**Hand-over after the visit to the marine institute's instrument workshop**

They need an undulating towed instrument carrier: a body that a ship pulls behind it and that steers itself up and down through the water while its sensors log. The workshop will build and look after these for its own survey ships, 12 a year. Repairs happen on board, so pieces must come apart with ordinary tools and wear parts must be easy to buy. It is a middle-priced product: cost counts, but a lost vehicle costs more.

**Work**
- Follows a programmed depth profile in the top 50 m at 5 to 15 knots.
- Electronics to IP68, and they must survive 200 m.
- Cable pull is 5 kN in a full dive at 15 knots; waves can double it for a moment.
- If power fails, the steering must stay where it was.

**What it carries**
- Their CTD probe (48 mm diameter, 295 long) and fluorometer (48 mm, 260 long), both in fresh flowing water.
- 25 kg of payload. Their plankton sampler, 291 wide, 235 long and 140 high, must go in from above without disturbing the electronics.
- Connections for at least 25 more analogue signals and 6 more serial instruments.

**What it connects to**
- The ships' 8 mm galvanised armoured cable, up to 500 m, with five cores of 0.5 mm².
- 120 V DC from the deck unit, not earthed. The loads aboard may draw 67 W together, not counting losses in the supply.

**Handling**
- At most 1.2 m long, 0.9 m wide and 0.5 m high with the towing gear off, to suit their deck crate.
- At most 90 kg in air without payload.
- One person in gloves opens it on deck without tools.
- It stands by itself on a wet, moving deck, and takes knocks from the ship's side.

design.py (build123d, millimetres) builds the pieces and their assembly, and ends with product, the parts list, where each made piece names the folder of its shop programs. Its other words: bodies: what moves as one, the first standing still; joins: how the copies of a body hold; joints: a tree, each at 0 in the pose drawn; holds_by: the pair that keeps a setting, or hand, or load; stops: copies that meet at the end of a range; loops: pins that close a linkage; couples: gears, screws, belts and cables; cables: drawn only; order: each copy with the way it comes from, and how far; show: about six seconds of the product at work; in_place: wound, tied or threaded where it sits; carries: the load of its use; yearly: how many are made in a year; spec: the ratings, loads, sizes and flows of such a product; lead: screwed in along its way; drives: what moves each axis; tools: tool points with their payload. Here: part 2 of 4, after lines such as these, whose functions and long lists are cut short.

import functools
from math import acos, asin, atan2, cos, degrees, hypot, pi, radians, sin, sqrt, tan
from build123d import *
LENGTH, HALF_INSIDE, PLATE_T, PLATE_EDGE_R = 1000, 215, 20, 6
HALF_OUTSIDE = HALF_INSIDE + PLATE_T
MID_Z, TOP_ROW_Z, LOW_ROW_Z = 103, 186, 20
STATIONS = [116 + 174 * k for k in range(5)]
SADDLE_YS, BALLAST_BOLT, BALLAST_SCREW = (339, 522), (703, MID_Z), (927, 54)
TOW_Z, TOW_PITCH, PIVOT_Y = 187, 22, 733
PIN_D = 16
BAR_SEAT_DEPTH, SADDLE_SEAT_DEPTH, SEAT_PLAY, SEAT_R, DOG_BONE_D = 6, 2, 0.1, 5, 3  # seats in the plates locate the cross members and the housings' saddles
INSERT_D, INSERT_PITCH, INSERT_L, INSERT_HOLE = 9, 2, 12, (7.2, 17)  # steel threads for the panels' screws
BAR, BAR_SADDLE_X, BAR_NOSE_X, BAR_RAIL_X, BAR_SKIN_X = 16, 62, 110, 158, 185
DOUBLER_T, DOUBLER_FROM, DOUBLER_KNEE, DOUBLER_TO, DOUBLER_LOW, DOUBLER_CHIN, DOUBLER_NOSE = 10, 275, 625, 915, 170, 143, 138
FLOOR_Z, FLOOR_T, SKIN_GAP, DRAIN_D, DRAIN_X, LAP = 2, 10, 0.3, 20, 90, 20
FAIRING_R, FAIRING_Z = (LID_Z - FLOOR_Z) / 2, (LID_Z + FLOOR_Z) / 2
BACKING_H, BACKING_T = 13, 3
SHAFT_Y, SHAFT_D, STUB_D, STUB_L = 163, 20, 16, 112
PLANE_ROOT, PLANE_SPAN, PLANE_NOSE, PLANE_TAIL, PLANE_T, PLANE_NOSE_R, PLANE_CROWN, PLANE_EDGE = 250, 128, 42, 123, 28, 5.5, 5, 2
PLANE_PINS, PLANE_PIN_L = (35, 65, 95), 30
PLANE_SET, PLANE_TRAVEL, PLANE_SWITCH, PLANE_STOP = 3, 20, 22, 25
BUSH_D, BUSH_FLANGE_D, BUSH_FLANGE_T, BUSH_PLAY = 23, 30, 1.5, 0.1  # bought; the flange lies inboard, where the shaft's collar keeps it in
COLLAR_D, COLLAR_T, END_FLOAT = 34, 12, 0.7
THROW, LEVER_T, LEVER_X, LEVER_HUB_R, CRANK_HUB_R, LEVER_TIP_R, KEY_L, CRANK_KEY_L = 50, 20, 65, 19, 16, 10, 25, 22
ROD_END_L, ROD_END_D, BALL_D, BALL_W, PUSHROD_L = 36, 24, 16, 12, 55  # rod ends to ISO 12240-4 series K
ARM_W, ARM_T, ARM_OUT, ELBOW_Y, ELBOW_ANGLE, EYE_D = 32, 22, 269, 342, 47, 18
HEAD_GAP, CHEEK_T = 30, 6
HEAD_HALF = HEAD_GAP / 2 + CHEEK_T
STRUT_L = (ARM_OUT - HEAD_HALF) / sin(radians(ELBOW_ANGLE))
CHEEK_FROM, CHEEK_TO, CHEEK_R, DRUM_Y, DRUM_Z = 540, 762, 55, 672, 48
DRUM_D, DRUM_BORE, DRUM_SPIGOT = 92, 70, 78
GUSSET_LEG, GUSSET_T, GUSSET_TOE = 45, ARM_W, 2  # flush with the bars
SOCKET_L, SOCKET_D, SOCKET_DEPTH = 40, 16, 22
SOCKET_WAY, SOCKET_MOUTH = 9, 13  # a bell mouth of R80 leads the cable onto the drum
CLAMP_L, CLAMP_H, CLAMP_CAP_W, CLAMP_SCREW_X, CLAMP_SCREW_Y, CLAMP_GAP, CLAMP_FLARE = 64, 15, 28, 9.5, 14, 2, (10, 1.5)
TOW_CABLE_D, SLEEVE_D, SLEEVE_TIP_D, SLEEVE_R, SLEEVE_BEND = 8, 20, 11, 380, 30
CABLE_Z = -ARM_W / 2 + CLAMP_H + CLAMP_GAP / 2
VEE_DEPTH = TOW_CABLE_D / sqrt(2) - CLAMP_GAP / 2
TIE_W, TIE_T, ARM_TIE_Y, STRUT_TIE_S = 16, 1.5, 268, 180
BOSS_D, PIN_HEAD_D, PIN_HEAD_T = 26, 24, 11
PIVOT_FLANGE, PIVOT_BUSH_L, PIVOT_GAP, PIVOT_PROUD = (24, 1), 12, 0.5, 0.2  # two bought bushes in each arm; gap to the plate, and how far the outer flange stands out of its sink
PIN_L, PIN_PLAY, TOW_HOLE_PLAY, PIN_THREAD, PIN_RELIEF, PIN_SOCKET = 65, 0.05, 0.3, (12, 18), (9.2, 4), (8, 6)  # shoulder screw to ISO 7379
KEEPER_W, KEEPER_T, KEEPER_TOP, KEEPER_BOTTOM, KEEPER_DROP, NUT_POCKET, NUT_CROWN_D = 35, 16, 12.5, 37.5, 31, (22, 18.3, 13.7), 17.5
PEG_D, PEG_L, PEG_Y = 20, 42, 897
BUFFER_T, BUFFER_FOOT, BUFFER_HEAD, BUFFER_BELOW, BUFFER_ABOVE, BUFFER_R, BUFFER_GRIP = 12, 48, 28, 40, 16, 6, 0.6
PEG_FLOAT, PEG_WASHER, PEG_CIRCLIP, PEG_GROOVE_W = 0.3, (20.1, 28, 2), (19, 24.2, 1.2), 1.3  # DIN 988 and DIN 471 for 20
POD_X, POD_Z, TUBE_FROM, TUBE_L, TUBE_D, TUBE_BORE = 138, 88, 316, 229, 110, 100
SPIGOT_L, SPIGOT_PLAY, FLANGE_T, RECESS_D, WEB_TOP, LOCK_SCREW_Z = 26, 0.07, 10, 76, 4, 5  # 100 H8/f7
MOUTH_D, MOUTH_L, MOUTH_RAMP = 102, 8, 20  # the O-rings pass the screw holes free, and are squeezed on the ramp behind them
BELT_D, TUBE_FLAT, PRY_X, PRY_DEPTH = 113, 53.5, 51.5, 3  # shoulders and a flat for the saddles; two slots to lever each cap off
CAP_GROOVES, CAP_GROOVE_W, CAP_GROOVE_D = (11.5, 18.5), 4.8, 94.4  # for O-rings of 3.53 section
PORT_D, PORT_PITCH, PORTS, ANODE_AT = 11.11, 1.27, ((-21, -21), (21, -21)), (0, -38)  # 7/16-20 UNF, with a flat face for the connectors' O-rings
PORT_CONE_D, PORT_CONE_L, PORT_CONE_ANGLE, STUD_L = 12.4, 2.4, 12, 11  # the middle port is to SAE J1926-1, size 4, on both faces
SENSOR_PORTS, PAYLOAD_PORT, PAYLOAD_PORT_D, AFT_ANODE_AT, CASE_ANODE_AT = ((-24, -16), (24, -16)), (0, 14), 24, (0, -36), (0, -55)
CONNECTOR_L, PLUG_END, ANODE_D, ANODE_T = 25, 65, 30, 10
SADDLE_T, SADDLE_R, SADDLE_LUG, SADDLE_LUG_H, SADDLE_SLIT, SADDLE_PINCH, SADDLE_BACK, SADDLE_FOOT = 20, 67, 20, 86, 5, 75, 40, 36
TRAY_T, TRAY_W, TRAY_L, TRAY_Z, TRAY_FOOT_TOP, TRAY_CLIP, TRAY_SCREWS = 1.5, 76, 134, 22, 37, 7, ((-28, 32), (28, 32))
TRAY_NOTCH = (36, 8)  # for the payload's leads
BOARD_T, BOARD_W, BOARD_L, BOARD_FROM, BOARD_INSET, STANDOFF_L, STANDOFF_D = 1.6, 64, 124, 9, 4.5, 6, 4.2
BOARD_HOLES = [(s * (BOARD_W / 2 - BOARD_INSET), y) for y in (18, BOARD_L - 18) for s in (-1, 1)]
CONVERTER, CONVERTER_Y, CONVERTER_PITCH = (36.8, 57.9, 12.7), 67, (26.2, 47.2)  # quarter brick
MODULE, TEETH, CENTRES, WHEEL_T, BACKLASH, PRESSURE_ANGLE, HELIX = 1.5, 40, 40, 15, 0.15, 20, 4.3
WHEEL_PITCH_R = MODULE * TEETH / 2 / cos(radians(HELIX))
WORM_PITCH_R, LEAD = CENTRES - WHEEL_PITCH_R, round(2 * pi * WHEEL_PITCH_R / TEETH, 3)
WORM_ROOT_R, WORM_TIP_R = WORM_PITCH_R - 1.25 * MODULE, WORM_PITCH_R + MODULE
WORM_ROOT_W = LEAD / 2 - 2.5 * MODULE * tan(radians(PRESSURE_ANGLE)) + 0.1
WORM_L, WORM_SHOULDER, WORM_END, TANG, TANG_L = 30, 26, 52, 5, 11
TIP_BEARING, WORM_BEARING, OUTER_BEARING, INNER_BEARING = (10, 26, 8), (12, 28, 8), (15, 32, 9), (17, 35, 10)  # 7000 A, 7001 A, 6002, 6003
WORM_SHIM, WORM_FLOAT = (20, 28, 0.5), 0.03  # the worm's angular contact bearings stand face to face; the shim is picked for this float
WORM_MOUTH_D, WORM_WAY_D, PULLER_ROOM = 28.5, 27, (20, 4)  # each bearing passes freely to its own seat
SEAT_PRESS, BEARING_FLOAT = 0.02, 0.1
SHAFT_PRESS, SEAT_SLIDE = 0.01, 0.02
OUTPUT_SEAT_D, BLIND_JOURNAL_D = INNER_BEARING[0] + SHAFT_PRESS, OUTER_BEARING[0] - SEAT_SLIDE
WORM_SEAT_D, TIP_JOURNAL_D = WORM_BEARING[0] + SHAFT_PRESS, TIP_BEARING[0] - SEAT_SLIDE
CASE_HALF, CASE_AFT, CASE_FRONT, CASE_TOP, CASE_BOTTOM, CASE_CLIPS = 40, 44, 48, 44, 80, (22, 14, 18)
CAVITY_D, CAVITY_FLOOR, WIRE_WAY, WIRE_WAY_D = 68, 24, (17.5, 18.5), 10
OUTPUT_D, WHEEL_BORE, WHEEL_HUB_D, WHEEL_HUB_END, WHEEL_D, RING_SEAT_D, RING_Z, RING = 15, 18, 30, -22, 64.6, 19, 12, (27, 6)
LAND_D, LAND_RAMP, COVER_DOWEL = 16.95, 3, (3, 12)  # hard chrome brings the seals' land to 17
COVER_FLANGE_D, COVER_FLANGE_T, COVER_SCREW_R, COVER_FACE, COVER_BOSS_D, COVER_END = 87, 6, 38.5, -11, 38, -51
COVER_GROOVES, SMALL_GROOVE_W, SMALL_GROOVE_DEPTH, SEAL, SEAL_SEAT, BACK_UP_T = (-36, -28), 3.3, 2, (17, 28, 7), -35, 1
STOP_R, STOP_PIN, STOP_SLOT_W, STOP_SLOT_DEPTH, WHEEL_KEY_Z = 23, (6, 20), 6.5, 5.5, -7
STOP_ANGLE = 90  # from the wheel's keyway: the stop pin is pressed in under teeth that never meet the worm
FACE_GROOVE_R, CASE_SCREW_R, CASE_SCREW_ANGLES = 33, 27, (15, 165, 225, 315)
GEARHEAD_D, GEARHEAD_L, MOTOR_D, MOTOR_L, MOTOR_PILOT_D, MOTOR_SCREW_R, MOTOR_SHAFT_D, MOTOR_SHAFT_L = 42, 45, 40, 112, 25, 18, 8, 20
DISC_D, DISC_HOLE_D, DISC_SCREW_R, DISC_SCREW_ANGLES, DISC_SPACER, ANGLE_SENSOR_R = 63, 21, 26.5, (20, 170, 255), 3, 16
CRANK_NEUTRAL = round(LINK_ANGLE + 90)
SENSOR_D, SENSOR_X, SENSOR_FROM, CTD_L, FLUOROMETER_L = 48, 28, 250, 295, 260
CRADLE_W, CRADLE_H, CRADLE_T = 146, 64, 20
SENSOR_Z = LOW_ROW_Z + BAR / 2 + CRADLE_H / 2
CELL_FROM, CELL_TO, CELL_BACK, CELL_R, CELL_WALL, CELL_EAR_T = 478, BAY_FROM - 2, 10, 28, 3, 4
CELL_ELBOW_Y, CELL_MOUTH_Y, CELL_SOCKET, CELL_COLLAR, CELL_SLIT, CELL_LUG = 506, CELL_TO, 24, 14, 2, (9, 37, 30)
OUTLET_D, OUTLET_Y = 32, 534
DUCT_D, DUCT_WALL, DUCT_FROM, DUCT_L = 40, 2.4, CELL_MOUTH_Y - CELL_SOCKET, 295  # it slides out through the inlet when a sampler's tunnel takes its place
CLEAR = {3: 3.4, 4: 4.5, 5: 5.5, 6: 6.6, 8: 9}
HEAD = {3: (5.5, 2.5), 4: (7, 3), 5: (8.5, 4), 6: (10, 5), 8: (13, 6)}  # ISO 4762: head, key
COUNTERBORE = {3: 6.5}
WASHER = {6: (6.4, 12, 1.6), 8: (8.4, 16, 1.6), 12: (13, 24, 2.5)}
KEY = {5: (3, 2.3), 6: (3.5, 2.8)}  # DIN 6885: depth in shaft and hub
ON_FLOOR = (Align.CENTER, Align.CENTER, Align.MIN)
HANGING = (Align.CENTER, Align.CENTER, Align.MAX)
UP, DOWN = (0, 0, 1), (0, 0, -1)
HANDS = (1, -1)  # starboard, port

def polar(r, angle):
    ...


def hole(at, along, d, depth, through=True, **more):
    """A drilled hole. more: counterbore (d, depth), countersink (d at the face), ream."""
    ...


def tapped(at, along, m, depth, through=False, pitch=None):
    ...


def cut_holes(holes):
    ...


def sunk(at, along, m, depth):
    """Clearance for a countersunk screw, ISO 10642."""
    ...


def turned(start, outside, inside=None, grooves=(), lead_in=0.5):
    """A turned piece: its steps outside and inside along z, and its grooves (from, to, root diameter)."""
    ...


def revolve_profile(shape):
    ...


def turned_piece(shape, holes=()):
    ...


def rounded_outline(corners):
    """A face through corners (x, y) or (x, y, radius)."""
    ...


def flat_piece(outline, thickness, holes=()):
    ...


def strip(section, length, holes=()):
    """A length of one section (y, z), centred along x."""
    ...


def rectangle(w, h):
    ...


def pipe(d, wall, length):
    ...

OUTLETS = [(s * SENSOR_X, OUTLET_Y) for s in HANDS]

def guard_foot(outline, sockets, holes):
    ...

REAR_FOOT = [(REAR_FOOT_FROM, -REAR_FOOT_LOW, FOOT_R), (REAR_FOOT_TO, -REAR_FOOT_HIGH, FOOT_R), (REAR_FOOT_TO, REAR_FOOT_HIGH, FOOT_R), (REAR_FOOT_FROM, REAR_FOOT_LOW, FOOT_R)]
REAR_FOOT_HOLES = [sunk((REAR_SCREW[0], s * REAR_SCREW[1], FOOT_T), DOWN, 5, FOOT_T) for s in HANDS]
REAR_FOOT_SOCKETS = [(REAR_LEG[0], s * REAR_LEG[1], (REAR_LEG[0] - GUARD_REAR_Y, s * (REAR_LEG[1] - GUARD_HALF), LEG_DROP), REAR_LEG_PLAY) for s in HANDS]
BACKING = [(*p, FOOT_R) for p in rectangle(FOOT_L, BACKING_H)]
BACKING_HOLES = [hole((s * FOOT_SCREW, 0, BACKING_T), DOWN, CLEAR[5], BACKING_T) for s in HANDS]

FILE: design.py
def make_foot_backing():
    return flat_piece(rounded_outline(BACKING), BACKING_T, BACKING_HOLES)


def make_rear_foot():
    return guard_foot(REAR_FOOT, REAR_FOOT_SOCKETS, REAR_FOOT_HOLES)


# ================================================================ Dive planes and linkage
def foil():
    """A symmetric section of tangent arcs; the shaft lies at the quarter chord."""
    half, nose_x = PLANE_T / 2, PLANE_NOSE - PLANE_NOSE_R
    flank_r = ((nose_x + PLANE_CROWN) ** 2 + half ** 2 - PLANE_NOSE_R ** 2) / (2 * (half - PLANE_NOSE_R))
    x, y = polar(PLANE_NOSE_R, degrees(atan2(flank_r - half, nose_x + PLANE_CROWN)))
    with BuildSketch() as section:
        with BuildLine():
            for s in HANDS:
                TangentArc((-PLANE_CROWN, s * half), (nose_x + x, s * y), tangent=(1, 0))
                TangentArc((-PLANE_CROWN, s * half), (-PLANE_TAIL, s * PLANE_EDGE / 2), tangent=(-1, 0))
            ThreePointArc((nose_x + x, y), (PLANE_NOSE, 0), (nose_x + x, -y))
            Line((-PLANE_TAIL, PLANE_EDGE / 2), (-PLANE_TAIL, -PLANE_EDGE / 2))
        make_face()
    return section.sketch


def plane_holes(hand):
    """The bore for the shaft, and three holes along the chord for the screws that pin it; they cross the shaft where it is not bent."""
    bore = hole((0, 0, 0), (0, 0, hand), STUB_D, STUB_L + 2, False, countersink=STUB_D + 1.5)
    return [bore] + [hole((PLANE_NOSE, 0, hand * z), (-1, 0, 0), 6.1, PLANE_NOSE + PLANE_PIN_L / 2 + 1, False) for z in PLANE_PINS]


def dive_plane(hand):
    with BuildPart() as plane:
        extrude(foil(), PLANE_SPAN, dir=(0, 0, hand))
        cut_holes(plane_holes(hand))
    return plane.part


def make_starboard_plane():
    return dive_plane(1)


def make_port_plane():
    return dive_plane(-1)


def cut_keyseat(d, w, length, z, side):
    """A seat for a round-ended key on the +x or -x side of a shaft along z."""
    with BuildSketch(Plane((side * (d / 2 - KEY[w][0]), 0, z), x_dir=UP, z_dir=(side, 0, 0))) as seat:
        SlotOverall(length, w)
    extrude(seat.sketch, w, mode=Mode.SUBTRACT)


def cut_keyways(d, w, count=1):
    with PolarLocations(0, count):
        Box(d / 2 + KEY[w][1], w, 200, align=(Align.MIN, Align.CENTER, Align.CENTER), mode=Mode.SUBTRACT)


PLANE_SHAFT = turned(-PLANE_ROOT - STUB_L, [(STUB_D - 0.1, -PLANE_ROOT), (SHAFT_D, PLANE_ROOT), (STUB_D - 0.1, PLANE_ROOT + STUB_L)], lead_in=1)
PLANE_SHAFT_KEYS = [(SHAFT_D, 6, KEY_L, LEVER_X + LEVER_T / 2, 1)]
PIN_WAY = polar(1, 180 - CRANK_NEUTRAL)
PLANE_SHAFT_HOLES = [tapped((-PIN_WAY[0] * STUB_D / 2, -PIN_WAY[1] * STUB_D / 2, s * (PLANE_ROOT + z)), (*PIN_WAY, 0), 6, STUB_D, True) for s in HANDS for z in PLANE_PINS]


def make_plane_shaft():
    with BuildPart() as shaft:
        revolve_profile(PLANE_SHAFT)
        cut_keyseat(*PLANE_SHAFT_KEYS[0])
        cut_holes(PLANE_SHAFT_HOLES)
    return shaft.part


SHAFT_BUSH = turned(-PLATE_T - BUSH_FLANGE_T, [(BUSH_FLANGE_D, -PLATE_T), (BUSH_D + 0.06, 0)], [(SHAFT_D + BUSH_PLAY, 0)], lead_in=0.3)
COLLAR = turned(0, [(COLLAR_D, COLLAR_T)], [(SHAFT_D + 0.05, COLLAR_T)])
COLLAR_HOLES = [tapped((COLLAR_D / 2, 0, COLLAR_T / 2), (-1, 0, 0), 6, COLLAR_D / 2 - 6, True)]


def make_shaft_bush():
    return turned_piece(SHAFT_BUSH)


def make_shaft_collar():
    return turned_piece(COLLAR, COLLAR_HOLES)


def lever_outline(hub_r):
    x, y = polar(1, degrees(acos((hub_r - LEVER_TIP_R) / THROW)))
    with BuildSketch() as outline:
        Circle(hub_r)
        with Locations((THROW, 0)):
            Circle(LEVER_TIP_R)
        Polygon((hub_r * x, -hub_r * y), (THROW + LEVER_TIP_R * x, -LEVER_TIP_R * y), (THROW + LEVER_TIP_R * x, LEVER_TIP_R * y), (hub_r * x, hub_r * y), align=None)
    return outline.sketch


def lever_holes(hub_r, d):
    return [hole((0, 0, LEVER_T), DOWN, d + 0.02, LEVER_T, ream=True, countersink=d + 1), tapped((0, hub_r, LEVER_T / 2), (0, -1, 0), 6, hub_r - d / 2 + 1, True), tapped((THROW, 0, LEVER_T), DOWN, 8, LEVER_T, True)]


def lever(hub_r, d, key, keys):
    with BuildPart() as arm:
        extrude(lever_outline(hub_r), LEVER_T, dir=UP)
        cut_holes(lever_holes(hub_r, d))
        cut_keyways(d, key, keys)
    return arm.part


def make_plane_lever():
    return lever(LEVER_HUB_R, SHAFT_D, 6, 1)


def make_servo_crank():
    """Two keys: at the hardest stall, 46 N m, they press with 120 MPa if they share it unevenly, two to one."""
    return lever(CRANK_HUB_R, OUTPUT_D, 5, len(HANDS))


# ================================================================ Yoke
def mitred_bar(start, end, mitres):
    """Flat bar along x; a mitre leans its end toward +x on the +y side."""
    a, b = (ARM_T / 2 * tan(radians(m)) for m in mitres)
    with BuildSketch() as plan:
        Polygon((start - a, -ARM_T / 2), (end - b, -ARM_T / 2), (end + b, ARM_T / 2), (start + a, ARM_T / 2), align=None)
    extrude(plan.sketch, ARM_W / 2, both=True)


MITRE = ELBOW_ANGLE / 2
ARM_L = ELBOW_Y - ARM_T / 2 * tan(radians(MITRE))
STRUT_MITRES = (-MITRE, 90 - ELBOW_ANGLE)
STRUT_MID_L = STRUT_L - ARM_T / 2 * (tan(radians(MITRE)) + tan(radians(STRUT_MITRES[1])))
ARM_HOLES = [hole((0, ARM_T / 2, 0), (0, -1, 0), EYE_D, ARM_T, ream=True, counterbore=(PIVOT_FLANGE[0] + 0.5, PIVOT_FLANGE[1] - PIVOT_PROUD))]


def make_yoke_arm():
    with BuildPart() as arm:
        mitred_bar(0, ARM_L, (0, MITRE))
        Cylinder(ARM_W / 2, ARM_T, rotation=(90, 0, 0))
        cut_holes(ARM_HOLES)
    return arm.part


def make_yoke_strut():
    with BuildPart() as strut:
        mitred_bar(0, STRUT_MID_L, STRUT_MITRES)
    return strut.part


GUSSET_HALF = polar(GUSSET_LEG, MITRE)
GUSSET = [(0, 0), GUSSET_HALF, (GUSSET_HALF[0], GUSSET_HALF[1] + GUSSET_TOE), (-GUSSET_HALF[0], GUSSET_HALF[1] + GUSSET_TOE), (-GUSSET_HALF[0], GUSSET_HALF[1])]


def make_yoke_gusset():
    return flat_piece(rounded_outline(GUSSET), GUSSET_T)


def cheek_outline():
    def touch(y, side):
        dy, dz = y - DRUM_Y, ARM_W / 2 - DRUM_Z
        x, z = polar(CHEEK_R, degrees(atan2(dz, dy) + side * acos(CHEEK_R / hypot(dy, dz))))
        return DRUM_Y + x, DRUM_Z + z
    aft, fore = touch(CHEEK_FROM, -1), touch(CHEEK_TO, 1)
    with BuildSketch() as outline:
        with BuildLine():
            Polyline(aft, (CHEEK_FROM, ARM_W / 2), (CHEEK_FROM, -ARM_W / 2), (CHEEK_TO, -ARM_W / 2), (CHEEK_TO, ARM_W / 2), fore)
            ThreePointArc(fore, (DRUM_Y, DRUM_Z + CHEEK_R), aft)
        make_face()
        with Locations((DRUM_Y, DRUM_Z)):
            Circle(DRUM_SPIGOT / 2 + 0.2, mode=Mode.SUBTRACT)
    return outline.sketch


def make_head_cheek():
    return flat_piece(cheek_outline(), CHEEK_T)


DRUM = turned(-HEAD_HALF, [(DRUM_SPIGOT, -HEAD_GAP / 2), (DRUM_D, HEAD_GAP / 2), (DRUM_SPIGOT, HEAD_HALF)], [(DRUM_BORE, HEAD_HALF)], lead_in=0.8)


def make_cable_drum():
    """Two turns of the tow cable round it take the pull; its bore is the lifting eye."""
    return turned_piece(DRUM)


SOCKET_HOLES = [hole((SOCKET_L / 2, 0, 0), (-1, 0, 0), SOCKET_WAY, SOCKET_L, counterbore=(SOCKET_D, SOCKET_DEPTH))]
BELL_L, BELL_RISE = SOCKET_L - SOCKET_DEPTH, (SOCKET_MOUTH - SOCKET_WAY) / 2
BELL_R = (BELL_L ** 2 + BELL_RISE ** 2) / (2 * BELL_RISE)


def make_sleeve_socket():
    with BuildPart() as socket:
        add(strip(rectangle(HEAD_GAP, ARM_W), SOCKET_L, SOCKET_HOLES))
        with BuildSketch():  # bell mouth
            with BuildLine():
                throat, mouth = (BELL_L - SOCKET_L / 2, SOCKET_WAY / 2), (-SOCKET_L / 2, SOCKET_MOUTH / 2)
                TangentArc(throat, mouth, tangent=(-1, 0))
                Polyline(mouth, (mouth[0], 0), (throat[0], 0), throat)
            make_face()
        revolve(axis=Axis.X, mode=Mode.SUBTRACT)
    return socket.part


CLAMP_SCREWS = rectangle(2 * CLAMP_SCREW_Y, 2 * CLAMP_SCREW_X)
CLAMP_SEAT_HOLES = [tapped((*p, CLAMP_H / 2), DOWN, 5, CLAMP_H, True) for p in CLAMP_SCREWS]
CLAMP_CAP_HOLES = [hole((*p, CLAMP_H / 2), DOWN, CLEAR[5], CLAMP_H) for p in CLAMP_SCREWS]
VEE = [(s * x, depth) for s in (-1, 1) for x, depth in [(CLAMP_L / 2 - CLAMP_FLARE[0], VEE_DEPTH), (CLAMP_L / 2, VEE_DEPTH + CLAMP_FLARE[1])][::s]]


def clamp_half(width, holes):
    """Its vee grips the cable's bare armour, and flares at both ends."""
    with BuildPart() as half:
        Box(CLAMP_L, width, CLAMP_H)
        for x, depth in VEE:
            with BuildSketch(Plane.YZ.offset(x)):
                Polygon((0, CLAMP_H / 2 - depth), (depth, CLAMP_H / 2), (-depth, CLAMP_H / 2), align=None)
        loft(ruled=True, mode=Mode.SUBTRACT)
        cut_holes(holes)
    return half.part


def make_clamp_seat():
    """Welded between the cheeks, it also carries the struts' moment across the neck."""
    return clamp_half(HEAD_GAP, CLAMP_SEAT_HOLES)


def make_clamp_cap():
    return clamp_half(CLAMP_CAP_W, CLAMP_CAP_HOLES)


# Pivot pieces run along z, outward from the plate's outer face.
ARM_IN, PIN_SHOULDER = ARM_OUT - ARM_T - HALF_OUTSIDE, -PLATE_T - DOUBLER_T
PIN_HEAD_Z = PIN_SHOULDER + PIN_L
YOKE_BOSS = turned(PIVOT_GAP + PIVOT_FLANGE[1], [(BOSS_D, ARM_IN)], [(EYE_D, ARM_IN)])
PIVOT_BUSH = turned(0, [PIVOT_FLANGE, (EYE_D + 0.04, PIVOT_BUSH_L)], [(PIN_D + 0.1, PIVOT_BUSH_L)], lead_in=0.2)  # from its flange
PIVOT_PIN = turned(PIN_SHOULDER - PIN_THREAD[1], [(PIN_THREAD[0], PIN_SHOULDER), (PIN_D - PIN_PLAY, PIN_HEAD_Z), (PIN_HEAD_D, PIN_HEAD_Z + PIN_HEAD_T)],
                   grooves=[(PIN_SHOULDER - PIN_RELIEF[1], PIN_SHOULDER, PIN_RELIEF[0])], lead_in=1)
PEG_CLIP_X = HALF_OUTSIDE + PEG_FLOAT + PEG_WASHER[2]
STOP_BAR = turned(-HALF_OUTSIDE - PEG_L, [(PEG_D, HALF_OUTSIDE + PEG_L)], grooves=[(*sorted((s * PEG_CLIP_X, s * (PEG_CLIP_X + PEG_GROOVE_W))), PEG_CIRCLIP[0]) for s in HANDS], lead_in=1)


def make_yoke_boss():
    """Through its bush's flange it props the arm on the plate's skin, over the tow block. It is reamed with the arm after welding."""
    return turned_piece(YOKE_BOSS)


def make_pivot_bush():
    return turned_piece(PIVOT_BUSH)


def make_pivot_pin():
    """Bought shoulder screw of class A4-80; a softer class will not do.
    Its plain shank stands 25 deep in block and doubler, and needs no preload: the nut, at 20 N m on its shoulder, only keeps it in."""
    with BuildPart() as pin:
        revolve_profile(PIVOT_PIN)
        cut_socket(PIN_SOCKET[0], PIN_HEAD_Z + PIN_HEAD_T, PIN_SOCKET[1])
    return pin.part


KEEPER_SCREWS = [(s * TOW_PITCH / 2, -KEEPER_DROP) for s in HANDS]
KEEPER_HOLES = [hole((0, 0, 0), UP, NUT_CROWN_D, KEEPER_T)] + [hole((*p, 0), UP, CLEAR[5], KEEPER_T) for p in KEEPER_SCREWS]
NUT_POCKET_OUTLINE = [(*p, 2.6) for p in rectangle(*NUT_POCKET[:2])]
WASHER_POCKET_W, WASHER_POCKET_DEPTH = WASHER[12][1] + 0.4, WASHER[12][2] + 0.2
WASHER_POCKET_OUTLINE = [(x, y + 3, 2.6) for x, y in rectangle(WASHER_POCKET_W, WASHER_POCKET_W + 6)]  # open at the top, under the lid


def make_nut_keeper():
    """Holds the pivot pin's washer and locknut behind any of the tow holes, so the yoke goes on and off with the lid shut. z runs inward from the doubler."""
    with BuildPart() as keeper:
        with Locations((0, KEEPER_TOP, 0)):
            Box(KEEPER_W, KEEPER_TOP + KEEPER_BOTTOM, KEEPER_T, align=(Align.CENTER, Align.MAX, Align.MIN))
        extrude(rounded_outline(NUT_POCKET_OUTLINE), NUT_POCKET[2], dir=UP, mode=Mode.SUBTRACT)
        extrude(rounded_outline(WASHER_POCKET_OUTLINE), WASHER_POCKET_DEPTH, dir=UP, mode=Mode.SUBTRACT)
        cut_holes(KEEPER_HOLES)
    return keeper.part


def make_stop_bar():
    """The yoke's lower stop; it gives way on its two buffers."""
    return turned_piece(STOP_BAR)


BUFFER = [(s * w / 2, z, BUFFER_R) for s in HANDS for w, z in ((BUFFER_FOOT, -BUFFER_BELOW), (BUFFER_HEAD, BUFFER_ABOVE))[::s]]
BUFFER_BORE = PEG_D - BUFFER_GRIP


def make_stop_buffer():
    """Yellow polyurethane, 95 Shore A. It stands in its pocket, grips the stop bar, and takes the blow of a dropped yoke."""
    return flat_piece(rounded_outline(BUFFER), BUFFER_T, [hole((0, 0, BUFFER_T), DOWN, BUFFER_BORE, BUFFER_T)])


def make_cable_sleeve():
    """Bought bend restrictor, as the cable curves it."""
    with BuildPart() as sleeve:
        for mode, root, tip in ((Mode.ADD, SLEEVE_D, SLEEVE_TIP_D), (Mode.SUBTRACT, TOW_CABLE_D + 0.6, TOW_CABLE_D + 0.6)):
            for k in range(7):
                a = radians(SLEEVE_BEND * k / 6)
                with BuildSketch(Plane((0, SLEEVE_R * sin(a), SLEEVE_R * (1 - cos(a))), x_dir=(1, 0, 0), z_dir=(0, cos(a), sin(a)))):
                    Circle((root + (tip - root) * k / 6) / 2)
            loft(mode=mode)
        with BuildSketch(Plane.XZ):
            Circle(SOCKET_D / 2 + 0.2)
            Circle(TOW_CABLE_D / 2 + 0.4, mode=Mode.SUBTRACT)
        extrude(amount=SOCKET_DEPTH - 1)
    return sleeve.part


def make_cable_tie():
    """Round the flat bar and the cable that lies on its -y face."""
    reach = ARM_T / 2 + TOW_CABLE_D + 0.6
    with BuildPart() as tie:
        with BuildSketch(Plane.YZ):
            Polygon((ARM_T / 2, -ARM_W / 2), (ARM_T / 2, ARM_W / 2), (-ARM_T / 2, ARM_W / 2), (-reach, CABLE_Z + 3), (-reach, CABLE_Z - 3), (-ARM_T / 2, -ARM_W / 2), align=None)
            offset(amount=TIE_T)
            Polygon((ARM_T / 2, -ARM_W / 2), (ARM_T / 2, ARM_W / 2), (-ARM_T / 2, ARM_W / 2), (-reach, CABLE_Z + 3), (-reach, CABLE_Z - 3), (-ARM_T / 2, -ARM_W / 2), align=None, mode=Mode.SUBTRACT)
        extrude(amount=TIE_W / 2, both=True)
    return tie.part


# ================================================================ Pressure housings
# Caps run along z into the tube, from the shoulder that its end meets.
LOCK_ANGLES = (45, 135, 225, 315)
SPIGOT_D, STEP_D = TUBE_BORE - SPIGOT_PLAY, MOUTH_D - 0.1
CAP_OUTSIDE = [(TUBE_D, 0), (STEP_D, MOUTH_L), (SPIGOT_D, SPIGOT_L)]
SEAL_GROOVES = [(z, z + CAP_GROOVE_W, CAP_GROOVE_D) for z in CAP_GROOVES]
SPIGOT_HOLES = [tapped((*polar(STEP_D / 2, a), LOCK_SCREW_Z), (*polar(-1, a), 0), 4, 7) for a in LOCK_ANGLES]
TRAY_HOLES = [tapped((*p, SPIGOT_L), DOWN, 3, 8) for p in TRAY_SCREWS]
PORT_CORE_D, CONE_END_D = PORT_D - PORT_PITCH, PORT_CONE_D - 2 * PORT_CONE_L * tan(radians(PORT_CONE_ANGLE))
SENSOR_CAP = turned(-FLANGE_T, CAP_OUTSIDE, [(0, WEB_TOP), (RECESS_D, SPIGOT_L)], SEAL_GROOVES, 0.8)

def port_cone(bore):
    """From a face inward: the cone for a stud's O-ring, and a 45 degree seat down to the bore."""
    return [(PORT_CONE_D, 0), (CONE_END_D, PORT_CONE_L), (bore, PORT_CONE_L + (CONE_END_D - bore) / 2)]


def ported_cap(bore):
    """With the middle port, which takes the pressure transducer from the dry side, or a test plug from the wet side."""
    cone = port_cone(bore)
    return {**SENSOR_CAP, "inside": [(d, z - FLANGE_T) for d, z in cone] + [(d, WEB_TOP - z) for d, z in cone[::-1]] + SENSOR_CAP["inside"][2:]}


def cap_holes(ports, anode):
    return SPIGOT_HOLES + [tapped((*p, -FLANGE_T), UP, PORT_D, FLANGE_T + WEB_TOP, True, PORT_PITCH) for p in ports] + [tapped((*anode, -FLANGE_T), UP, 5, 7.5)]


END_CAP_HOLES = cap_holes(PORTS, ANODE_AT)
SENSOR_CAP_HOLES = cap_holes(SENSOR_PORTS, AFT_ANODE_AT) + TRAY_HOLES + [tapped((*PAYLOAD_PORT, -FLANGE_T), UP, PAYLOAD_PORT_D, FLANGE_T + WEB_TOP, True, 1.5)]
BELT_FROM = SADDLE_YS[0] + SADDLE_T / 2 - TUBE_FROM
MOUTH = [(MOUTH_D + 1, 0), (MOUTH_D, 0.5), (MOUTH_D, MOUTH_L), (TUBE_BORE, MOUTH_L + (MOUTH_D - TUBE_BORE) / 2 / tan(radians(MOUTH_RAMP)))]
TUBE = {**turned(0, [(TUBE_D, BELT_FROM), (BELT_D, TUBE_L - BELT_FROM), (TUBE_D, TUBE_L)], lead_in=0.4), "inside": MOUTH + [(d, TUBE_L - z) for d, z in MOUTH[::-1]]}
TUBE_HOLES = [hole((*polar(TUBE_D / 2, a), z), (*polar(-1, a), 0), CLEAR[4], 5) for z in (LOCK_SCREW_Z, TUBE_L - LOCK_SCREW_Z) for a in LOCK_ANGLES]


def cut_pry_slots():
    with Locations(*[(s * (PRY_X + FLANGE_T / 2), 0, 0) for s in HANDS]):
        Box(FLANGE_T, TUBE_D, PRY_DEPTH, align=HANGING, mode=Mode.SUBTRACT)


def housing_cap(shape, holes):
    with BuildPart() as cap:
        revolve_profile(shape)
        cut_pry_slots()
        cut_holes(holes)
    return cap.part


def make_end_cap():
    return housing_cap(ported_cap(PORT_D), END_CAP_HOLES)


def make_sensor_cap():
    return housing_cap(SENSOR_CAP, SENSOR_CAP_HOLES)


def make_housing_tube():
    with BuildPart() as tube:
        revolve_profile(TUBE)
        with Locations(*[(0, -TUBE_FLAT, z) for z in (0, TUBE_L - BELT_FROM)]):  # flats for the saddles
            Box(TUBE_D, FLANGE_T, BELT_FROM, align=(Align.CENTER, Align.MAX, Align.MIN), mode=Mode.SUBTRACT)
        cut_holes(TUBE_HOLES)
    return tube.part


PILOT_END = WORM_SHIM[2] + WORM_FLOAT - FLANGE_T - (CASE_FRONT - WORM_SHOULDER - WORM_BEARING[2])
BULKHEAD = turned(PILOT_END, [(WORM_MOUTH_D - 0.06, -FLANGE_T)] + CAP_OUTSIDE, [(22, WEB_TOP - 2.5), (MOTOR_PILOT_D + 0.04, WEB_TOP), (RECESS_D, SPIGOT_L)], SEAL_GROOVES, 0.8)
CASE_SCREWS = [polar(CASE_SCREW_R, a) for a in CASE_SCREW_ANGLES]
MOTOR_SCREWS = [polar(MOTOR_SCREW_R, a) for a in (0, 90, 180, 270)]
MOTOR_SCREW_SINK = 4
BULKHEAD_HOLES = SPIGOT_HOLES + TRAY_HOLES + [hole((*p, WEB_TOP), DOWN, CLEAR[5], FLANGE_T + WEB_TOP) for p in CASE_SCREWS] + [hole((-WIRE_WAY[0], WIRE_WAY[1], WEB_TOP), DOWN, WIRE_WAY_D, FLANGE_T + WEB_TOP)]
BULKHEAD_MOTOR_HOLES = [hole((*p, -FLANGE_T), UP, CLEAR[3], FLANGE_T + WEB_TOP, counterbore=(COUNTERBORE[3], MOTOR_SCREW_SINK)) for p in MOTOR_SCREWS]


def make_motor_bulkhead():
    with BuildPart() as bulkhead:
        revolve_profile(BULKHEAD)
        with BuildSketch(Plane.XY.offset(-FLANGE_T)):  # face seal against the gear case
            Circle(FACE_GROOVE_R + SMALL_GROOVE_W)
            Circle(FACE_GROOVE_R, mode=Mode.SUBTRACT)
        extrude(amount=SMALL_GROOVE_DEPTH, mode=Mode.SUBTRACT)
        cut_pry_slots()
        cut_holes(BULKHEAD_HOLES + BULKHEAD_MOTOR_HOLES)
    return bulkhead.part


SADDLE_WALL, SADDLE_SOLE, SADDLE_BORE = HALF_INSIDE + SADDLE_SEAT_DEPTH - POD_X, FLOOR_Z + FLOOR_T - POD_Z, TUBE_D + 0.1
SADDLE_HOLES = [tapped((SADDLE_WALL, MID_Z - POD_Z, 0), (-1, 0, 0), 8, SADDLE_WALL - TUBE_D / 2 + 5, True), hole((-SADDLE_LUG, SADDLE_PINCH, 0), (1, 0, 0), CLEAR[6], SADDLE_LUG), tapped((SADDLE_LUG, SADDLE_PINCH, 0), (-1, 0, 0), 6, SADDLE_LUG, True)]


def saddle_outline():
    with BuildSketch() as outline:
        Circle(SADDLE_R)
        Polygon((-SADDLE_FOOT, SADDLE_SOLE), (SADDLE_FOOT, SADDLE_SOLE), (SADDLE_WALL, -SADDLE_BACK), (SADDLE_WALL, SADDLE_BACK), (SADDLE_LUG, SADDLE_R - 1),
                (SADDLE_LUG, SADDLE_LUG_H), (-SADDLE_LUG, SADDLE_LUG_H), (-SADDLE_LUG, 0), (-SADDLE_FOOT, 0), align=None)
        hollows = [v for v in outline.vertices() if v.X < 0 and abs(hypot(v.X, v.Y) - SADDLE_R) < 0.01 and abs(v.Y) > 1] + [outline.vertices().sort_by_distance((SADDLE_LUG, SADDLE_R - 1))[0]]
        fillet(hollows, 5.5)
    return outline.sketch


def saddle_bore():
    with BuildSketch() as bore:
        Circle(SADDLE_BORE / 2)
        with Locations((0, -TUBE_FLAT - 0.05)):
            Rectangle(TUBE_D, FLANGE_T, align=(Align.CENTER, Align.MAX), mode=Mode.SUBTRACT)
    return bore.sketch


def make_housing_saddle():
    """A slit ring that insulates the housing from the frame; the tube's shoulder and flat locate it."""
    with BuildPart() as saddle:
        extrude(saddle_outline(), SADDLE_T / 2, both=True)
        extrude(saddle_bore(), SADDLE_T / 2, both=True, mode=Mode.SUBTRACT)
        Box(SADDLE_SLIT, SADDLE_LUG_H, SADDLE_T, align=(Align.CENTER, Align.MIN, Align.CENTER), mode=Mode.SUBTRACT)
        cut_holes(SADDLE_HOLES)
    return saddle.part


CRADLE_HOLES = [hole((s * BAR_SADDLE_X, CRADLE_H / 2, 0), (0, -1, 0), CLEAR[6], CRADLE_H) for s in HANDS]
CRADLE, CRADLE_BORE = [(*p, 5) for p in rectangle(CRADLE_W, CRADLE_H)], SENSOR_D + 0.1


def make_sensor_cradle():
    """The screws that hold it down draw its two slits shut."""
    with BuildPart() as cradle:
        extrude(rounded_outline(CRADLE), CRADLE_T / 2, both=True)
        with Locations((-SENSOR_X, 0), (SENSOR_X, 0)):
            Hole(CRADLE_BORE / 2)
        with Locations((-CRADLE_W / 2, 0), (CRADLE_W / 2, 0)):
            Box(CRADLE_W - 2 * SENSOR_X, SADDLE_SLIT, CRADLE_T, mode=Mode.SUBTRACT)
        cut_holes(CRADLE_HOLES)
    return cradle.part


CRADLE_TOP, BAR_TOP = SENSOR_Z + CRADLE_H / 2, LOW_ROW_Z + BAR / 2
CRADLE_SCREWS = [(s * BAR_SADDLE_X, y) for y in STATIONS[1:3] for s in HANDS]
CELL_SCREW = (CELL_MOUTH_Y - CELL_COLLAR / 2, FAIRING_Z + CELL_LUG[2])


def cell_body(grow, mode):
    """The water's way: duct, elbow, chamber and both outlets, with a wall of grow, or twice that round duct and elbow."""
    bore_r = DUCT_D / 2 - DUCT_WALL + 2 * grow
    with BuildSketch(Plane.XZ.offset(-CELL_FROM - (0 if grow else CELL_BACK))) as chamber:
        with Locations((0, SENSOR_Z)):
            SlotCenterToCenter(2 * SENSOR_X, 2 * (CELL_R + grow))
    extrude(chamber.sketch, CELL_TO - CELL_FROM - (0 if grow else CELL_BACK + CELL_WALL), dir=(0, 1, 0), mode=mode)
    with BuildLine(Plane.YZ, mode=Mode.PRIVATE) as way_in:
        FilletPolyline((CELL_MOUTH_Y, FAIRING_Z), (CELL_ELBOW_Y, FAIRING_Z), (CELL_ELBOW_Y, SENSOR_Z), radius=DUCT_D / 2 + 2 * CELL_WALL)
    with BuildSketch(Plane.XZ.offset(-CELL_MOUTH_Y)) as mouth:
        with Locations((0, FAIRING_Z)):
            Circle(bore_r)
    sweep(mouth.sketch, way_in.line, mode=mode)
    with Locations(*[(*p, FLOOR_Z) for p in OUTLETS]):
        Cylinder(OUTLET_D / 2 - CELL_WALL + grow, SENSOR_Z - FLOOR_Z, align=ON_FLOOR, mode=mode)


def make_flow_cell():
    with BuildPart() as cell:
        cell_body(CELL_WALL, Mode.ADD)
        with Locations((0, CELL_FROM + CELL_BACK, CRADLE_TOP + CELL_EAR_T)):  # ears under the cradle's screws, and their web
            Box(CRADLE_W, CELL_FROM + CELL_BACK - STATIONS[2] + CRADLE_T / 2, CELL_EAR_T, align=(Align.CENTER, Align.MAX, Align.MAX))
            Box(2 * (SENSOR_X + CELL_R), CELL_BACK, CRADLE_H / 2, align=(Align.CENTER, Align.MAX, Align.MAX))
        with Locations((0, CELL_MOUTH_Y, FAIRING_Z)):  # lugs of the duct's clamp
            Box(2 * CELL_LUG[0], CELL_COLLAR, CELL_LUG[1], align=(Align.CENTER, Align.MAX, Align.MIN))
        cell_body(0, Mode.SUBTRACT)
        with Locations(Plane((0, DUCT_FROM, FAIRING_Z), z_dir=(0, 1, 0))):  # the duct's socket, closed all round over the chamber
            Cylinder(DUCT_D / 2 + CELL_WALL, CELL_SOCKET, align=ON_FLOOR)
        with Locations((0, CELL_MOUTH_Y, FAIRING_Z)):
            Box(CELL_SLIT, CELL_COLLAR, CELL_LUG[1], align=(Align.CENTER, Align.MAX, Align.MIN), mode=Mode.SUBTRACT)
        with Locations((0, CELL_MOUTH_Y - CELL_COLLAR, FAIRING_Z)):  # frees the collar's upper half
            Box(CRADLE_W, CELL_SLIT, CELL_LUG[1], align=(Align.CENTER, Align.MAX, Align.MIN), mode=Mode.SUBTRACT)
        cut_holes([hole((0, CELL_MOUTH_Y, FAIRING_Z), (0, -1, 0), DUCT_D + 0.2, CELL_SOCKET, countersink=DUCT_D + 2), hole((CELL_LUG[0], *CELL_SCREW), (-1, 0, 0), CLEAR[5], 2 * CELL_LUG[0])])
        cut_holes([hole((s * SENSOR_X, CELL_FROM, SENSOR_Z), (0, 1, 0), SENSOR_D + 0.6, CELL_BACK, countersink=SENSOR_D + 2.6) for s in HANDS])
        cut_holes([hole((*p, CRADLE_TOP), UP, CLEAR[6], CELL_EAR_T) for p in CRADLE_SCREWS[2:]])
    return cell.part


STANDOFFS = [(x, BOARD_FROM + y) for x, y in BOARD_HOLES]
CONVERTER_SCREWS = [(x, CONVERTER_Y + y) for x, y in rectangle(*CONVERTER_PITCH)]
TRAY_SHELF_HOLES = [hole((*p, TRAY_Z + TRAY_T), DOWN, STANDOFF_D, TRAY_T) for p in STANDOFFS] + [hole((*p, TRAY_Z + TRAY_T), DOWN, CLEAR[3], TRAY_T) for p in CONVERTER_SCREWS]


def make_board_tray():
    """y runs along the tube from the spigot's end, z up from the tube's axis."""
    with BuildPart() as tray:
        with BuildSketch(Plane.YZ) as section:
            Polygon((0, TRAY_Z), (TRAY_L, TRAY_Z), (TRAY_L, TRAY_Z + TRAY_T), (TRAY_T, TRAY_Z + TRAY_T), (TRAY_T, TRAY_FOOT_TOP), (0, TRAY_FOOT_TOP), align=None)
            fillet(section.vertices().sort_by_distance((0, TRAY_Z))[0], 2 * TRAY_T)
            fillet(section.vertices().sort_by_distance((TRAY_T, TRAY_Z + TRAY_T))[0], TRAY_T)
        extrude(amount=TRAY_W / 2, both=True)
        chamfer(tray.edges().filter_by(Axis.Y).group_by(Axis.Z)[-1], TRAY_CLIP)
        Box(*TRAY_NOTCH, TRAY_FOOT_TOP, align=(Align.CENTER, Align.MIN, Align.MIN), mode=Mode.SUBTRACT)
        cut_holes(TRAY_SHELF_HOLES + [hole((x, 0, z), (0, 1, 0), CLEAR[3], TRAY_T) for x, z in TRAY_SCREWS])
    return tray.part


BOARD_SCREW_D = 3.2
BOARD = [(-BOARD_W / 2, 0), (BOARD_W / 2, 0), (BOARD_W / 2, BOARD_L), (-BOARD_W / 2, BOARD_L)]
DISC_SCREWS = [polar(DISC_SCREW_R, a) for a in DISC_SCREW_ANGLES]


def make_servo_board():
    return flat_piece(rounded_outline(BOARD), BOARD_T, [hole((*p, BOARD_T), DOWN, BOARD_SCREW_D, BOARD_T) for p in BOARD_HOLES])


def make_logger_board():
    return make_servo_board()


def make_position_board():
    """It faces the worm wheel, so its x points aft."""
    with BuildPart() as board:
        Cylinder(DISC_D / 2, BOARD_T, align=ON_FLOOR)
        Hole(DISC_HOLE_D / 2)
        with Locations(*[(-x, y) for x, y in DISC_SCREWS]):
            Hole(BOARD_SCREW_D / 2)
    return board.part


# ================================================================ Servo gearing
CASE = [(-CASE_AFT + CASE_CLIPS[0], -CASE_BOTTOM), (CASE_FRONT, -CASE_BOTTOM), (CASE_FRONT, CASE_TOP - CASE_CLIPS[1]), (CASE_FRONT - CASE_CLIPS[1], CASE_TOP),
        (-CASE_AFT + CASE_CLIPS[2], CASE_TOP), (-CASE_AFT, CASE_TOP - CASE_CLIPS[2]), (-CASE_AFT, -CASE_BOTTOM + CASE_CLIPS[0])]
COVER_SCREWS = [polar(COVER_SCREW_R, a) for a in (45, 135, 225, 315)]
WORM_SEAT = WORM_SHOULDER + WORM_BEARING[2]
CASE_SIDE_BORES = [(CAVITY_D, CASE_HALF + CAVITY_FLOOR), (OUTER_BEARING[1] - SEAT_PRESS, CASE_HALF + CAVITY_FLOOR + OUTER_BEARING[2]), (25, CASE_HALF + CAVITY_FLOOR + OUTER_BEARING[2] + 1.5)]
CASE_FRONT_BORES = [(WORM_MOUTH_D, CASE_FRONT - WORM_SEAT), (WORM_BEARING[1] + SEAT_SLIDE, CASE_FRONT - WORM_SHOULDER + 0.5), (WORM_WAY_D, CASE_FRONT + WORM_SHOULDER - 1),
                    (TIP_BEARING[1] - SEAT_PRESS, CASE_FRONT + WORM_SEAT), (PULLER_ROOM[0], CASE_FRONT + WORM_SEAT + PULLER_ROOM[1])]
DOWEL_AT = (0, -COVER_SCREW_R)
CASE_COVER_HOLES = [tapped((*p, -CASE_HALF), UP, 4, 11.5) for p in COVER_SCREWS] + [hole((*DOWEL_AT, -CASE_HALF), UP, COVER_DOWEL[0] - SEAT_PRESS, COVER_DOWEL[1] / 2 + 2, False, ream=True)]
CASE_ANODE_HOLES = [tapped((*CASE_ANODE_AT, CASE_HALF), DOWN, 5, 7.5)]
CASE_FLOOR_HOLES = [tapped((*p, CAVITY_FLOOR), UP, 3, 7) for p in DISC_SCREWS]
CASE_FRONT_HOLES = [tapped((CASE_FRONT, y - CENTRES, -x), (-1, 0, 0), 5, 12.5) for x, y in CASE_SCREWS] + [hole((CASE_FRONT, WIRE_WAY[1] - CENTRES, WIRE_WAY[0]), (-1, 0, 0), WIRE_WAY_D, 28)]
CASE_LEAD_IN = 1


def make_gear_case():
    with BuildPart() as case:
        extrude(rounded_outline(CASE), CASE_HALF, both=True)
        for at, along, bores in (((0, 0, -CASE_HALF), UP, CASE_SIDE_BORES), ((CASE_FRONT, -CENTRES, 0), (-1, 0, 0), CASE_FRONT_BORES)):
            cut_holes([hole(at, along, *bores[0], countersink=bores[0][0] + 2 * CASE_LEAD_IN)] + [hole(at, along, *b) for b in bores[1:]])
        for (before, top), (seat, _) in (CASE_FRONT_BORES[:2], CASE_FRONT_BORES[2:4]):  # lead-ins of the worm's bearing seats
            cut_holes([hole((CASE_FRONT - top, -CENTRES, 0), (-1, 0, 0), seat, CASE_LEAD_IN, countersink=before)])
        cut_holes(CASE_COVER_HOLES + CASE_FLOOR_HOLES + CASE_FRONT_HOLES + CASE_ANODE_HOLES)
    return case.part


INNER_SEAT = WHEEL_HUB_END - INNER_BEARING[2]
OUTPUT_COVER = turned(COVER_END, [(COVER_BOSS_D, -CASE_HALF - COVER_FLANGE_T), (COVER_FLANGE_D, -CASE_HALF), (CAVITY_D - 0.05, COVER_FACE)],
                      [(SEAL[1], SEAL_SEAT), (SEAL[0] + 0.6, INNER_SEAT - 1), (28, INNER_SEAT), (INNER_BEARING[1] + SEAT_SLIDE, COVER_FACE)],
                      [(z, z + SMALL_GROOVE_W, CAVITY_D - 2 * SMALL_GROOVE_DEPTH) for z in COVER_GROOVES], 0.8)
COVER_HOLES = [hole((*p, -CASE_HALF - COVER_FLANGE_T), UP, CLEAR[4], COVER_FLANGE_T) for p in COVER_SCREWS] + [hole((*DOWEL_AT, -CASE_HALF), DOWN, COVER_DOWEL[0] + 0.1, COVER_FLANGE_T)]


def stop_slot():
    """The wheel's pin meets its ends at the hard stops."""
    half = PLANE_STOP - degrees((STOP_SLOT_W - STOP_PIN[0]) / 2 / STOP_R)
    with BuildSketch() as slot:
        SlotArc(Edge.make_circle(STOP_R, start_angle=CRANK_NEUTRAL + STOP_ANGLE - half, end_angle=CRANK_NEUTRAL + STOP_ANGLE + half), STOP_SLOT_W)
    return slot.sketch


def make_output_cover():
    with BuildPart() as cover:
        revolve_profile(OUTPUT_COVER)
        extrude(Pos(0, 0, COVER_FACE) * stop_slot(), STOP_SLOT_DEPTH, dir=DOWN, mode=Mode.SUBTRACT)
        cut_holes(COVER_HOLES)
    return cover.part


CRANK_Z = LEVER_X - POD_X
OUTPUT_END, CRANK_END = CRANK_Z - 5, CRANK_Z + LEVER_T
CRANK_KEY_Z = CRANK_END - 0.5 - CRANK_KEY_L / 2


def output_profile(land_d, seat_d, journal_d):
    """The crank's seat lies under the seals' lips, and an 18 degree ramp leads them onto their land."""
    shape = turned(INNER_SEAT, [(seat_d, WHEEL_HUB_END + 0.5), (WHEEL_BORE, WHEEL_T / 2), (24, RING_Z), (RING_SEAT_D, CAVITY_FLOOR), (journal_d, CAVITY_FLOOR + OUTER_BEARING[2])])
    outside = [(OUTPUT_D - 1, OUTPUT_END), (OUTPUT_D, OUTPUT_END + 0.5), (OUTPUT_D, CRANK_END), (land_d, CRANK_END + LAND_RAMP), (land_d, INNER_SEAT - 0.5), (seat_d, INNER_SEAT)] + shape["outside"][2:]
    return {**shape, "outside": outside, "inside": [(0, OUTPUT_END), shape["inside"][-1]]}


OUTPUT_SHAFT_KEYS = [(OUTPUT_D, 5, CRANK_KEY_L, CRANK_KEY_Z, s) for s in HANDS] + [(WHEEL_BORE, 6, KEY_L, WHEEL_KEY_Z, 1)]


def make_output_shaft():
    with BuildPart() as shaft:
        revolve_profile(output_profile(LAND_D, OUTPUT_SEAT_D, BLIND_JOURNAL_D))
        for seat in OUTPUT_SHAFT_KEYS:
            cut_keyseat(*seat)
    return shaft.part


WHEEL_TIP_R, HOB_CENTRES = WHEEL_PITCH_R + MODULE, CENTRES + 6
WHEEL_BLANK = turned(WHEEL_HUB_END + BEARING_FLOAT, [(22, WHEEL_HUB_END + 1.5), (WHEEL_HUB_D, -WHEEL_T / 2), (WHEEL_D, WHEEL_T / 2)], [(WHEEL_BORE + 0.02, WHEEL_T / 2)], lead_in=0.4)
STOP_PIN_DEPTH, LIMIT_MAGNET, MAGNET_DEPTH = 12, (4, 10), 3
WHEEL_HOLES = [hole((*polar(STOP_R, STOP_ANGLE), -WHEEL_T / 2), UP, STOP_PIN[0] - SEAT_PRESS, WHEEL_T, ream=True), hole((STOP_R, 0, WHEEL_T / 2), DOWN, LIMIT_MAGNET[0] + 0.1, MAGNET_DEPTH, False)]


def wheel_gap():
    """The involute gap between two teeth, on +x, swept round the hob's axis and leant to the worm's lead."""
    angle = atan2(tan(radians(PRESSURE_ANGLE)), cos(radians(HELIX)))
    base, root = WHEEL_PITCH_R * cos(angle), WHEEL_PITCH_R - 1.25 * MODULE

    def half_gap(r):
        at = acos(min(1, base / r))
        return degrees(pi / (2 * TEETH) + BACKLASH / (2 * WHEEL_PITCH_R) - tan(angle) + angle + tan(at) - at)
    with BuildPart() as gap:
        with BuildSketch():
            with BuildLine():
                rise, fall = ([polar(r, s * half_gap(r)) for r in (root, WHEEL_PITCH_R, WHEEL_D / 2)] for s in (-1, 1))
                ThreePointArc(*rise)
                Line(rise[-1], fall[-1])
                ThreePointArc(*fall[::-1])
                Line(fall[0], rise[0])
            make_face()
        revolve(axis=Axis((HOB_CENTRES, 0, 0), (0, 1, 0)), revolution_arc=120)
    return Rot(-HELIX, 0, 0) * gap.part.rotate(Axis((HOB_CENTRES, 0, 0), (0, 1, 0)), -60)


def make_worm_wheel():
    """Bought from a gear cutter: throated, so that it bears on the worm along a line."""
    gap = wheel_gap()
    with BuildPart() as wheel:
        revolve_profile(WHEEL_BLANK)
        Torus(CENTRES, CENTRES - WHEEL_TIP_R, mode=Mode.SUBTRACT)
        add([Rot(0, 0, 360 * (k + 0.5) / TEETH) * gap for k in range(TEETH)], mode=Mode.SUBTRACT)
        cut_keyways(WHEEL_BORE, 6)
        cut_holes(WHEEL_HOLES)
    return wheel.part


WORM_NECK_D, TIP_NECK_D, TANG_LEAD_IN = 15.6, 14, 0.8


def worm_blank(stock=0):
    """stock: what is ground off the journals after hardening."""
    return turned(-WORM_SEAT, [(TIP_JOURNAL_D + stock, -WORM_SHOULDER), (TIP_NECK_D, -WORM_L / 2), (2 * WORM_TIP_R, WORM_L / 2), (WORM_NECK_D, WORM_SHOULDER), (WORM_SEAT_D + stock, WORM_END)])


TANG_SLOT = TANG + 0.2


def make_worm():
    """One right-hand start, hardened and polished; at its lead angle it locks itself, and is the planes' brake."""
    flare = (WORM_TIP_R + 0.3 - WORM_ROOT_R) * tan(radians(PRESSURE_ANGLE))
    with BuildPart() as turn:
        with BuildLine() as helix:
            Helix(LEAD, LEAD, WORM_PITCH_R)
        with BuildSketch(Plane.XZ):
            Polygon((WORM_ROOT_R, -WORM_ROOT_W / 2), (WORM_TIP_R + 0.3, -WORM_ROOT_W / 2 - flare), (WORM_TIP_R + 0.3, WORM_ROOT_W / 2 + flare), (WORM_ROOT_R, WORM_ROOT_W / 2), align=None)
        sweep(path=helix.line, is_frenet=True)
    with BuildPart() as worm:
        revolve_profile(worm_blank())
        for k in range(-4, 4):
            add(Pos(0, 0, k * LEAD) * turn.part, mode=Mode.SUBTRACT)
        with Locations((0, 0, WORM_END)):  # slot for the flats of the gearmotor's shaft
            Box(WORM_NECK_D, TANG_SLOT, TANG_L, align=HANGING, mode=Mode.SUBTRACT)
        with BuildSketch(Plane.YZ):  # its lead-in
            Polygon((0, WORM_END - TANG_SLOT / 2 - TANG_LEAD_IN), (TANG_SLOT / 2 + TANG_LEAD_IN, WORM_END), (-TANG_SLOT / 2 - TANG_LEAD_IN, WORM_END), align=None)
        extrude(amount=WORM_NECK_D / 2, both=True, mode=Mode.SUBTRACT)
    return worm.part


# ================================================================ Bought parts
def cut_socket(across, top, depth):
    with BuildSketch(Plane.XY.offset(top)) as socket:
        RegularPolygon(across / 2, 6, major_radius=False)
    extrude(socket.sketch, -depth, mode=Mode.SUBTRACT)


def screw(d, length, head, key, top, socket):
    with BuildPart() as piece:
        revolve_profile(dict(outside=[(d - min(1.2, 0.24 * d), -length), (d, -length + min(0.6, 0.12 * d))] + head, inside=[(0, -length), (0, top)], grooves=[]))
        cut_socket(key, top, socket)
    return piece.part


@functools.cache
def cap_screw(d, length):
    across, key = HEAD[d]
    return screw(d, length, [(d, 0), (across, 0), (across, 0.9 * d), (0.9 * across, d)], key, d, 0.55 * d)


@functools.cache
def countersunk_screw(d, length):
    return screw(d, length, [(d, -0.62 * d), (2.24 * d, 0)], HEAD[d][1] - 1, 0, 0.44 * d)


@functools.cache
def button_screw(d, length):
    return screw(d, length, [(d, 0), (1.9 * d, 0), (1.9 * d, 0.08 * d), (1.72 * d, 0.22 * d), (1.3 * d, 0.42 * d), (0.8 * d, 0.55 * d)], HEAD[d][1] - 0.5, 0.55 * d, 0.33 * d)


@functools.cache
def set_screw(d, length):
    return screw(d, length, [(d, 0)], d / 2, 0, 0.39 * length)


@functools.cache
def ring(bore, d, width):
    return pipe(d, (d - bore) / 2, width)


@functools.cache
def nut(d, across, height):
    with BuildPart() as piece:
        with BuildSketch():
            RegularPolygon(across / 2, 6, major_radius=False)
        extrude(amount=height)
        Hole(d / 2)
    return piece.part


@functools.cache
def locknut(d, across, height, crown):
    with BuildPart() as piece:
        add(nut(d, across, height))
        with Locations((0, 0, height)):  # crown with the nylon ring
            Cone(0.47 * across, 0.4 * across, crown, align=ON_FLOOR)
        Hole(d / 2)
    return piece.part


def make_thread_insert():
    return turned_piece(turned(-INSERT_L, [(INSERT_D, 0)], [(5, 0)], lead_in=0.3))


@functools.cache
def circlip(bore, d, width):
    with BuildPart() as clip:
        add(ring(bore, d, width))
        Box(d, 4, width, align=(Align.MIN, Align.CENTER, Align.MIN), mode=Mode.SUBTRACT)
    return clip.part


def make_anode():
    return turned_piece(turned(0, [(ANODE_D, ANODE_T)]), [sunk((0, 0, ANODE_T), DOWN, 5, ANODE_T)])


@functools.cache
def dowel(d, length):
    return turned_piece(turned(0, [(d, length)], lead_in=d / 10))


@functools.cache
def o_ring(bore, cord):
    with BuildPart() as piece:
        Torus((bore + cord) / 2, cord / 2)
    return piece.part


@functools.cache
def bearing_ring(size, outer):
    bore, d, width = size
    split_d = bore + 0.32 * (d - bore)
    return turned_piece(turned(0, [(d if outer else split_d, width)], [(split_d + 0.2 if outer else bore, width)], lead_in=0.3))


@functools.cache
def parallel_key(w, length):
    """As it lies on the +x side of a shaft along z, from the floor of its seat."""
    with BuildPart() as key:
        with BuildSketch(Plane((0, 0, 0), x_dir=UP, z_dir=(1, 0, 0))):
            SlotOverall(length, w)
        extrude(amount=w)
    return key.part


def make_shaft_seal():
    bore, d, width = SEAL
    return turned_piece(dict(outside=[(d, 0), (d, width)], inside=[(d - 3, 0), (d - 3, width - 2), (bore + 3, width - 2), (bore + 2, 1), (bore - 0.3, 1), (bore - 0.3, 2), (bore + 1, width)], grooves=[]))


def make_pushrod():
    return turned_piece(turned(-PUSHROD_L, [(8, 0)], lead_in=0.6))


def make_rod_end():
    with BuildPart() as end:
        Cylinder(ROD_END_D / 2, 9)
        with BuildSketch(Plane.YZ.offset(9)):
            Circle(6)
        extrude(amount=ROD_END_L - 9)
        with BuildSketch(Plane.YZ.offset(ROD_END_L)):
            RegularPolygon(6.5, 6, major_radius=False, rotation=30)
        extrude(amount=-6)
        with Locations(*[(0, 0, s * 9.5) for s in HANDS]):
            Box(ROD_END_D + 6, ROD_END_D, 10, mode=Mode.SUBTRACT)
        Sphere(BALL_D / 2 + 0.04, mode=Mode.SUBTRACT)
        cut_holes([hole((ROD_END_L, 0, 0), (-1, 0, 0), 8, 17)])
    return end.part


def make_rod_end_ball():
    with BuildPart() as ball:
        Sphere(BALL_D / 2)
        Box(BALL_D, BALL_D, BALL_W, mode=Mode.INTERSECT)
        Hole(4.02)
    return ball.part


def make_gearmotor():
    with BuildPart() as motor:
        revolve_profile(turned(-2, [(MOTOR_PILOT_D, 0), (GEARHEAD_D, GEARHEAD_L), (MOTOR_D, MOTOR_L - 4), (14, MOTOR_L)], [(MOTOR_SHAFT_D + 0.1, 14), (0, MOTOR_L)]))
        with Locations(*[(s * 13, 0, MOTOR_L - 4) for s in HANDS]):  # terminals
            Box(1, 4, 7, align=ON_FLOOR)
        cut_holes([hole((*p, 0), UP, 3, 8) for p in MOTOR_SCREWS])
    return motor.part


def make_gearmotor_shaft():
    with BuildPart() as shaft:
        revolve_profile(turned(-MOTOR_SHAFT_L, [(MOTOR_SHAFT_D, 13.5)]))
        with Locations(*[(0, s * (TANG + MOTOR_SHAFT_D) / 2, -MOTOR_SHAFT_L) for s in HANDS]):
            Box(MOTOR_SHAFT_D, MOTOR_SHAFT_D, TANG_L, align=ON_FLOOR, mode=Mode.SUBTRACT)
    return shaft.part
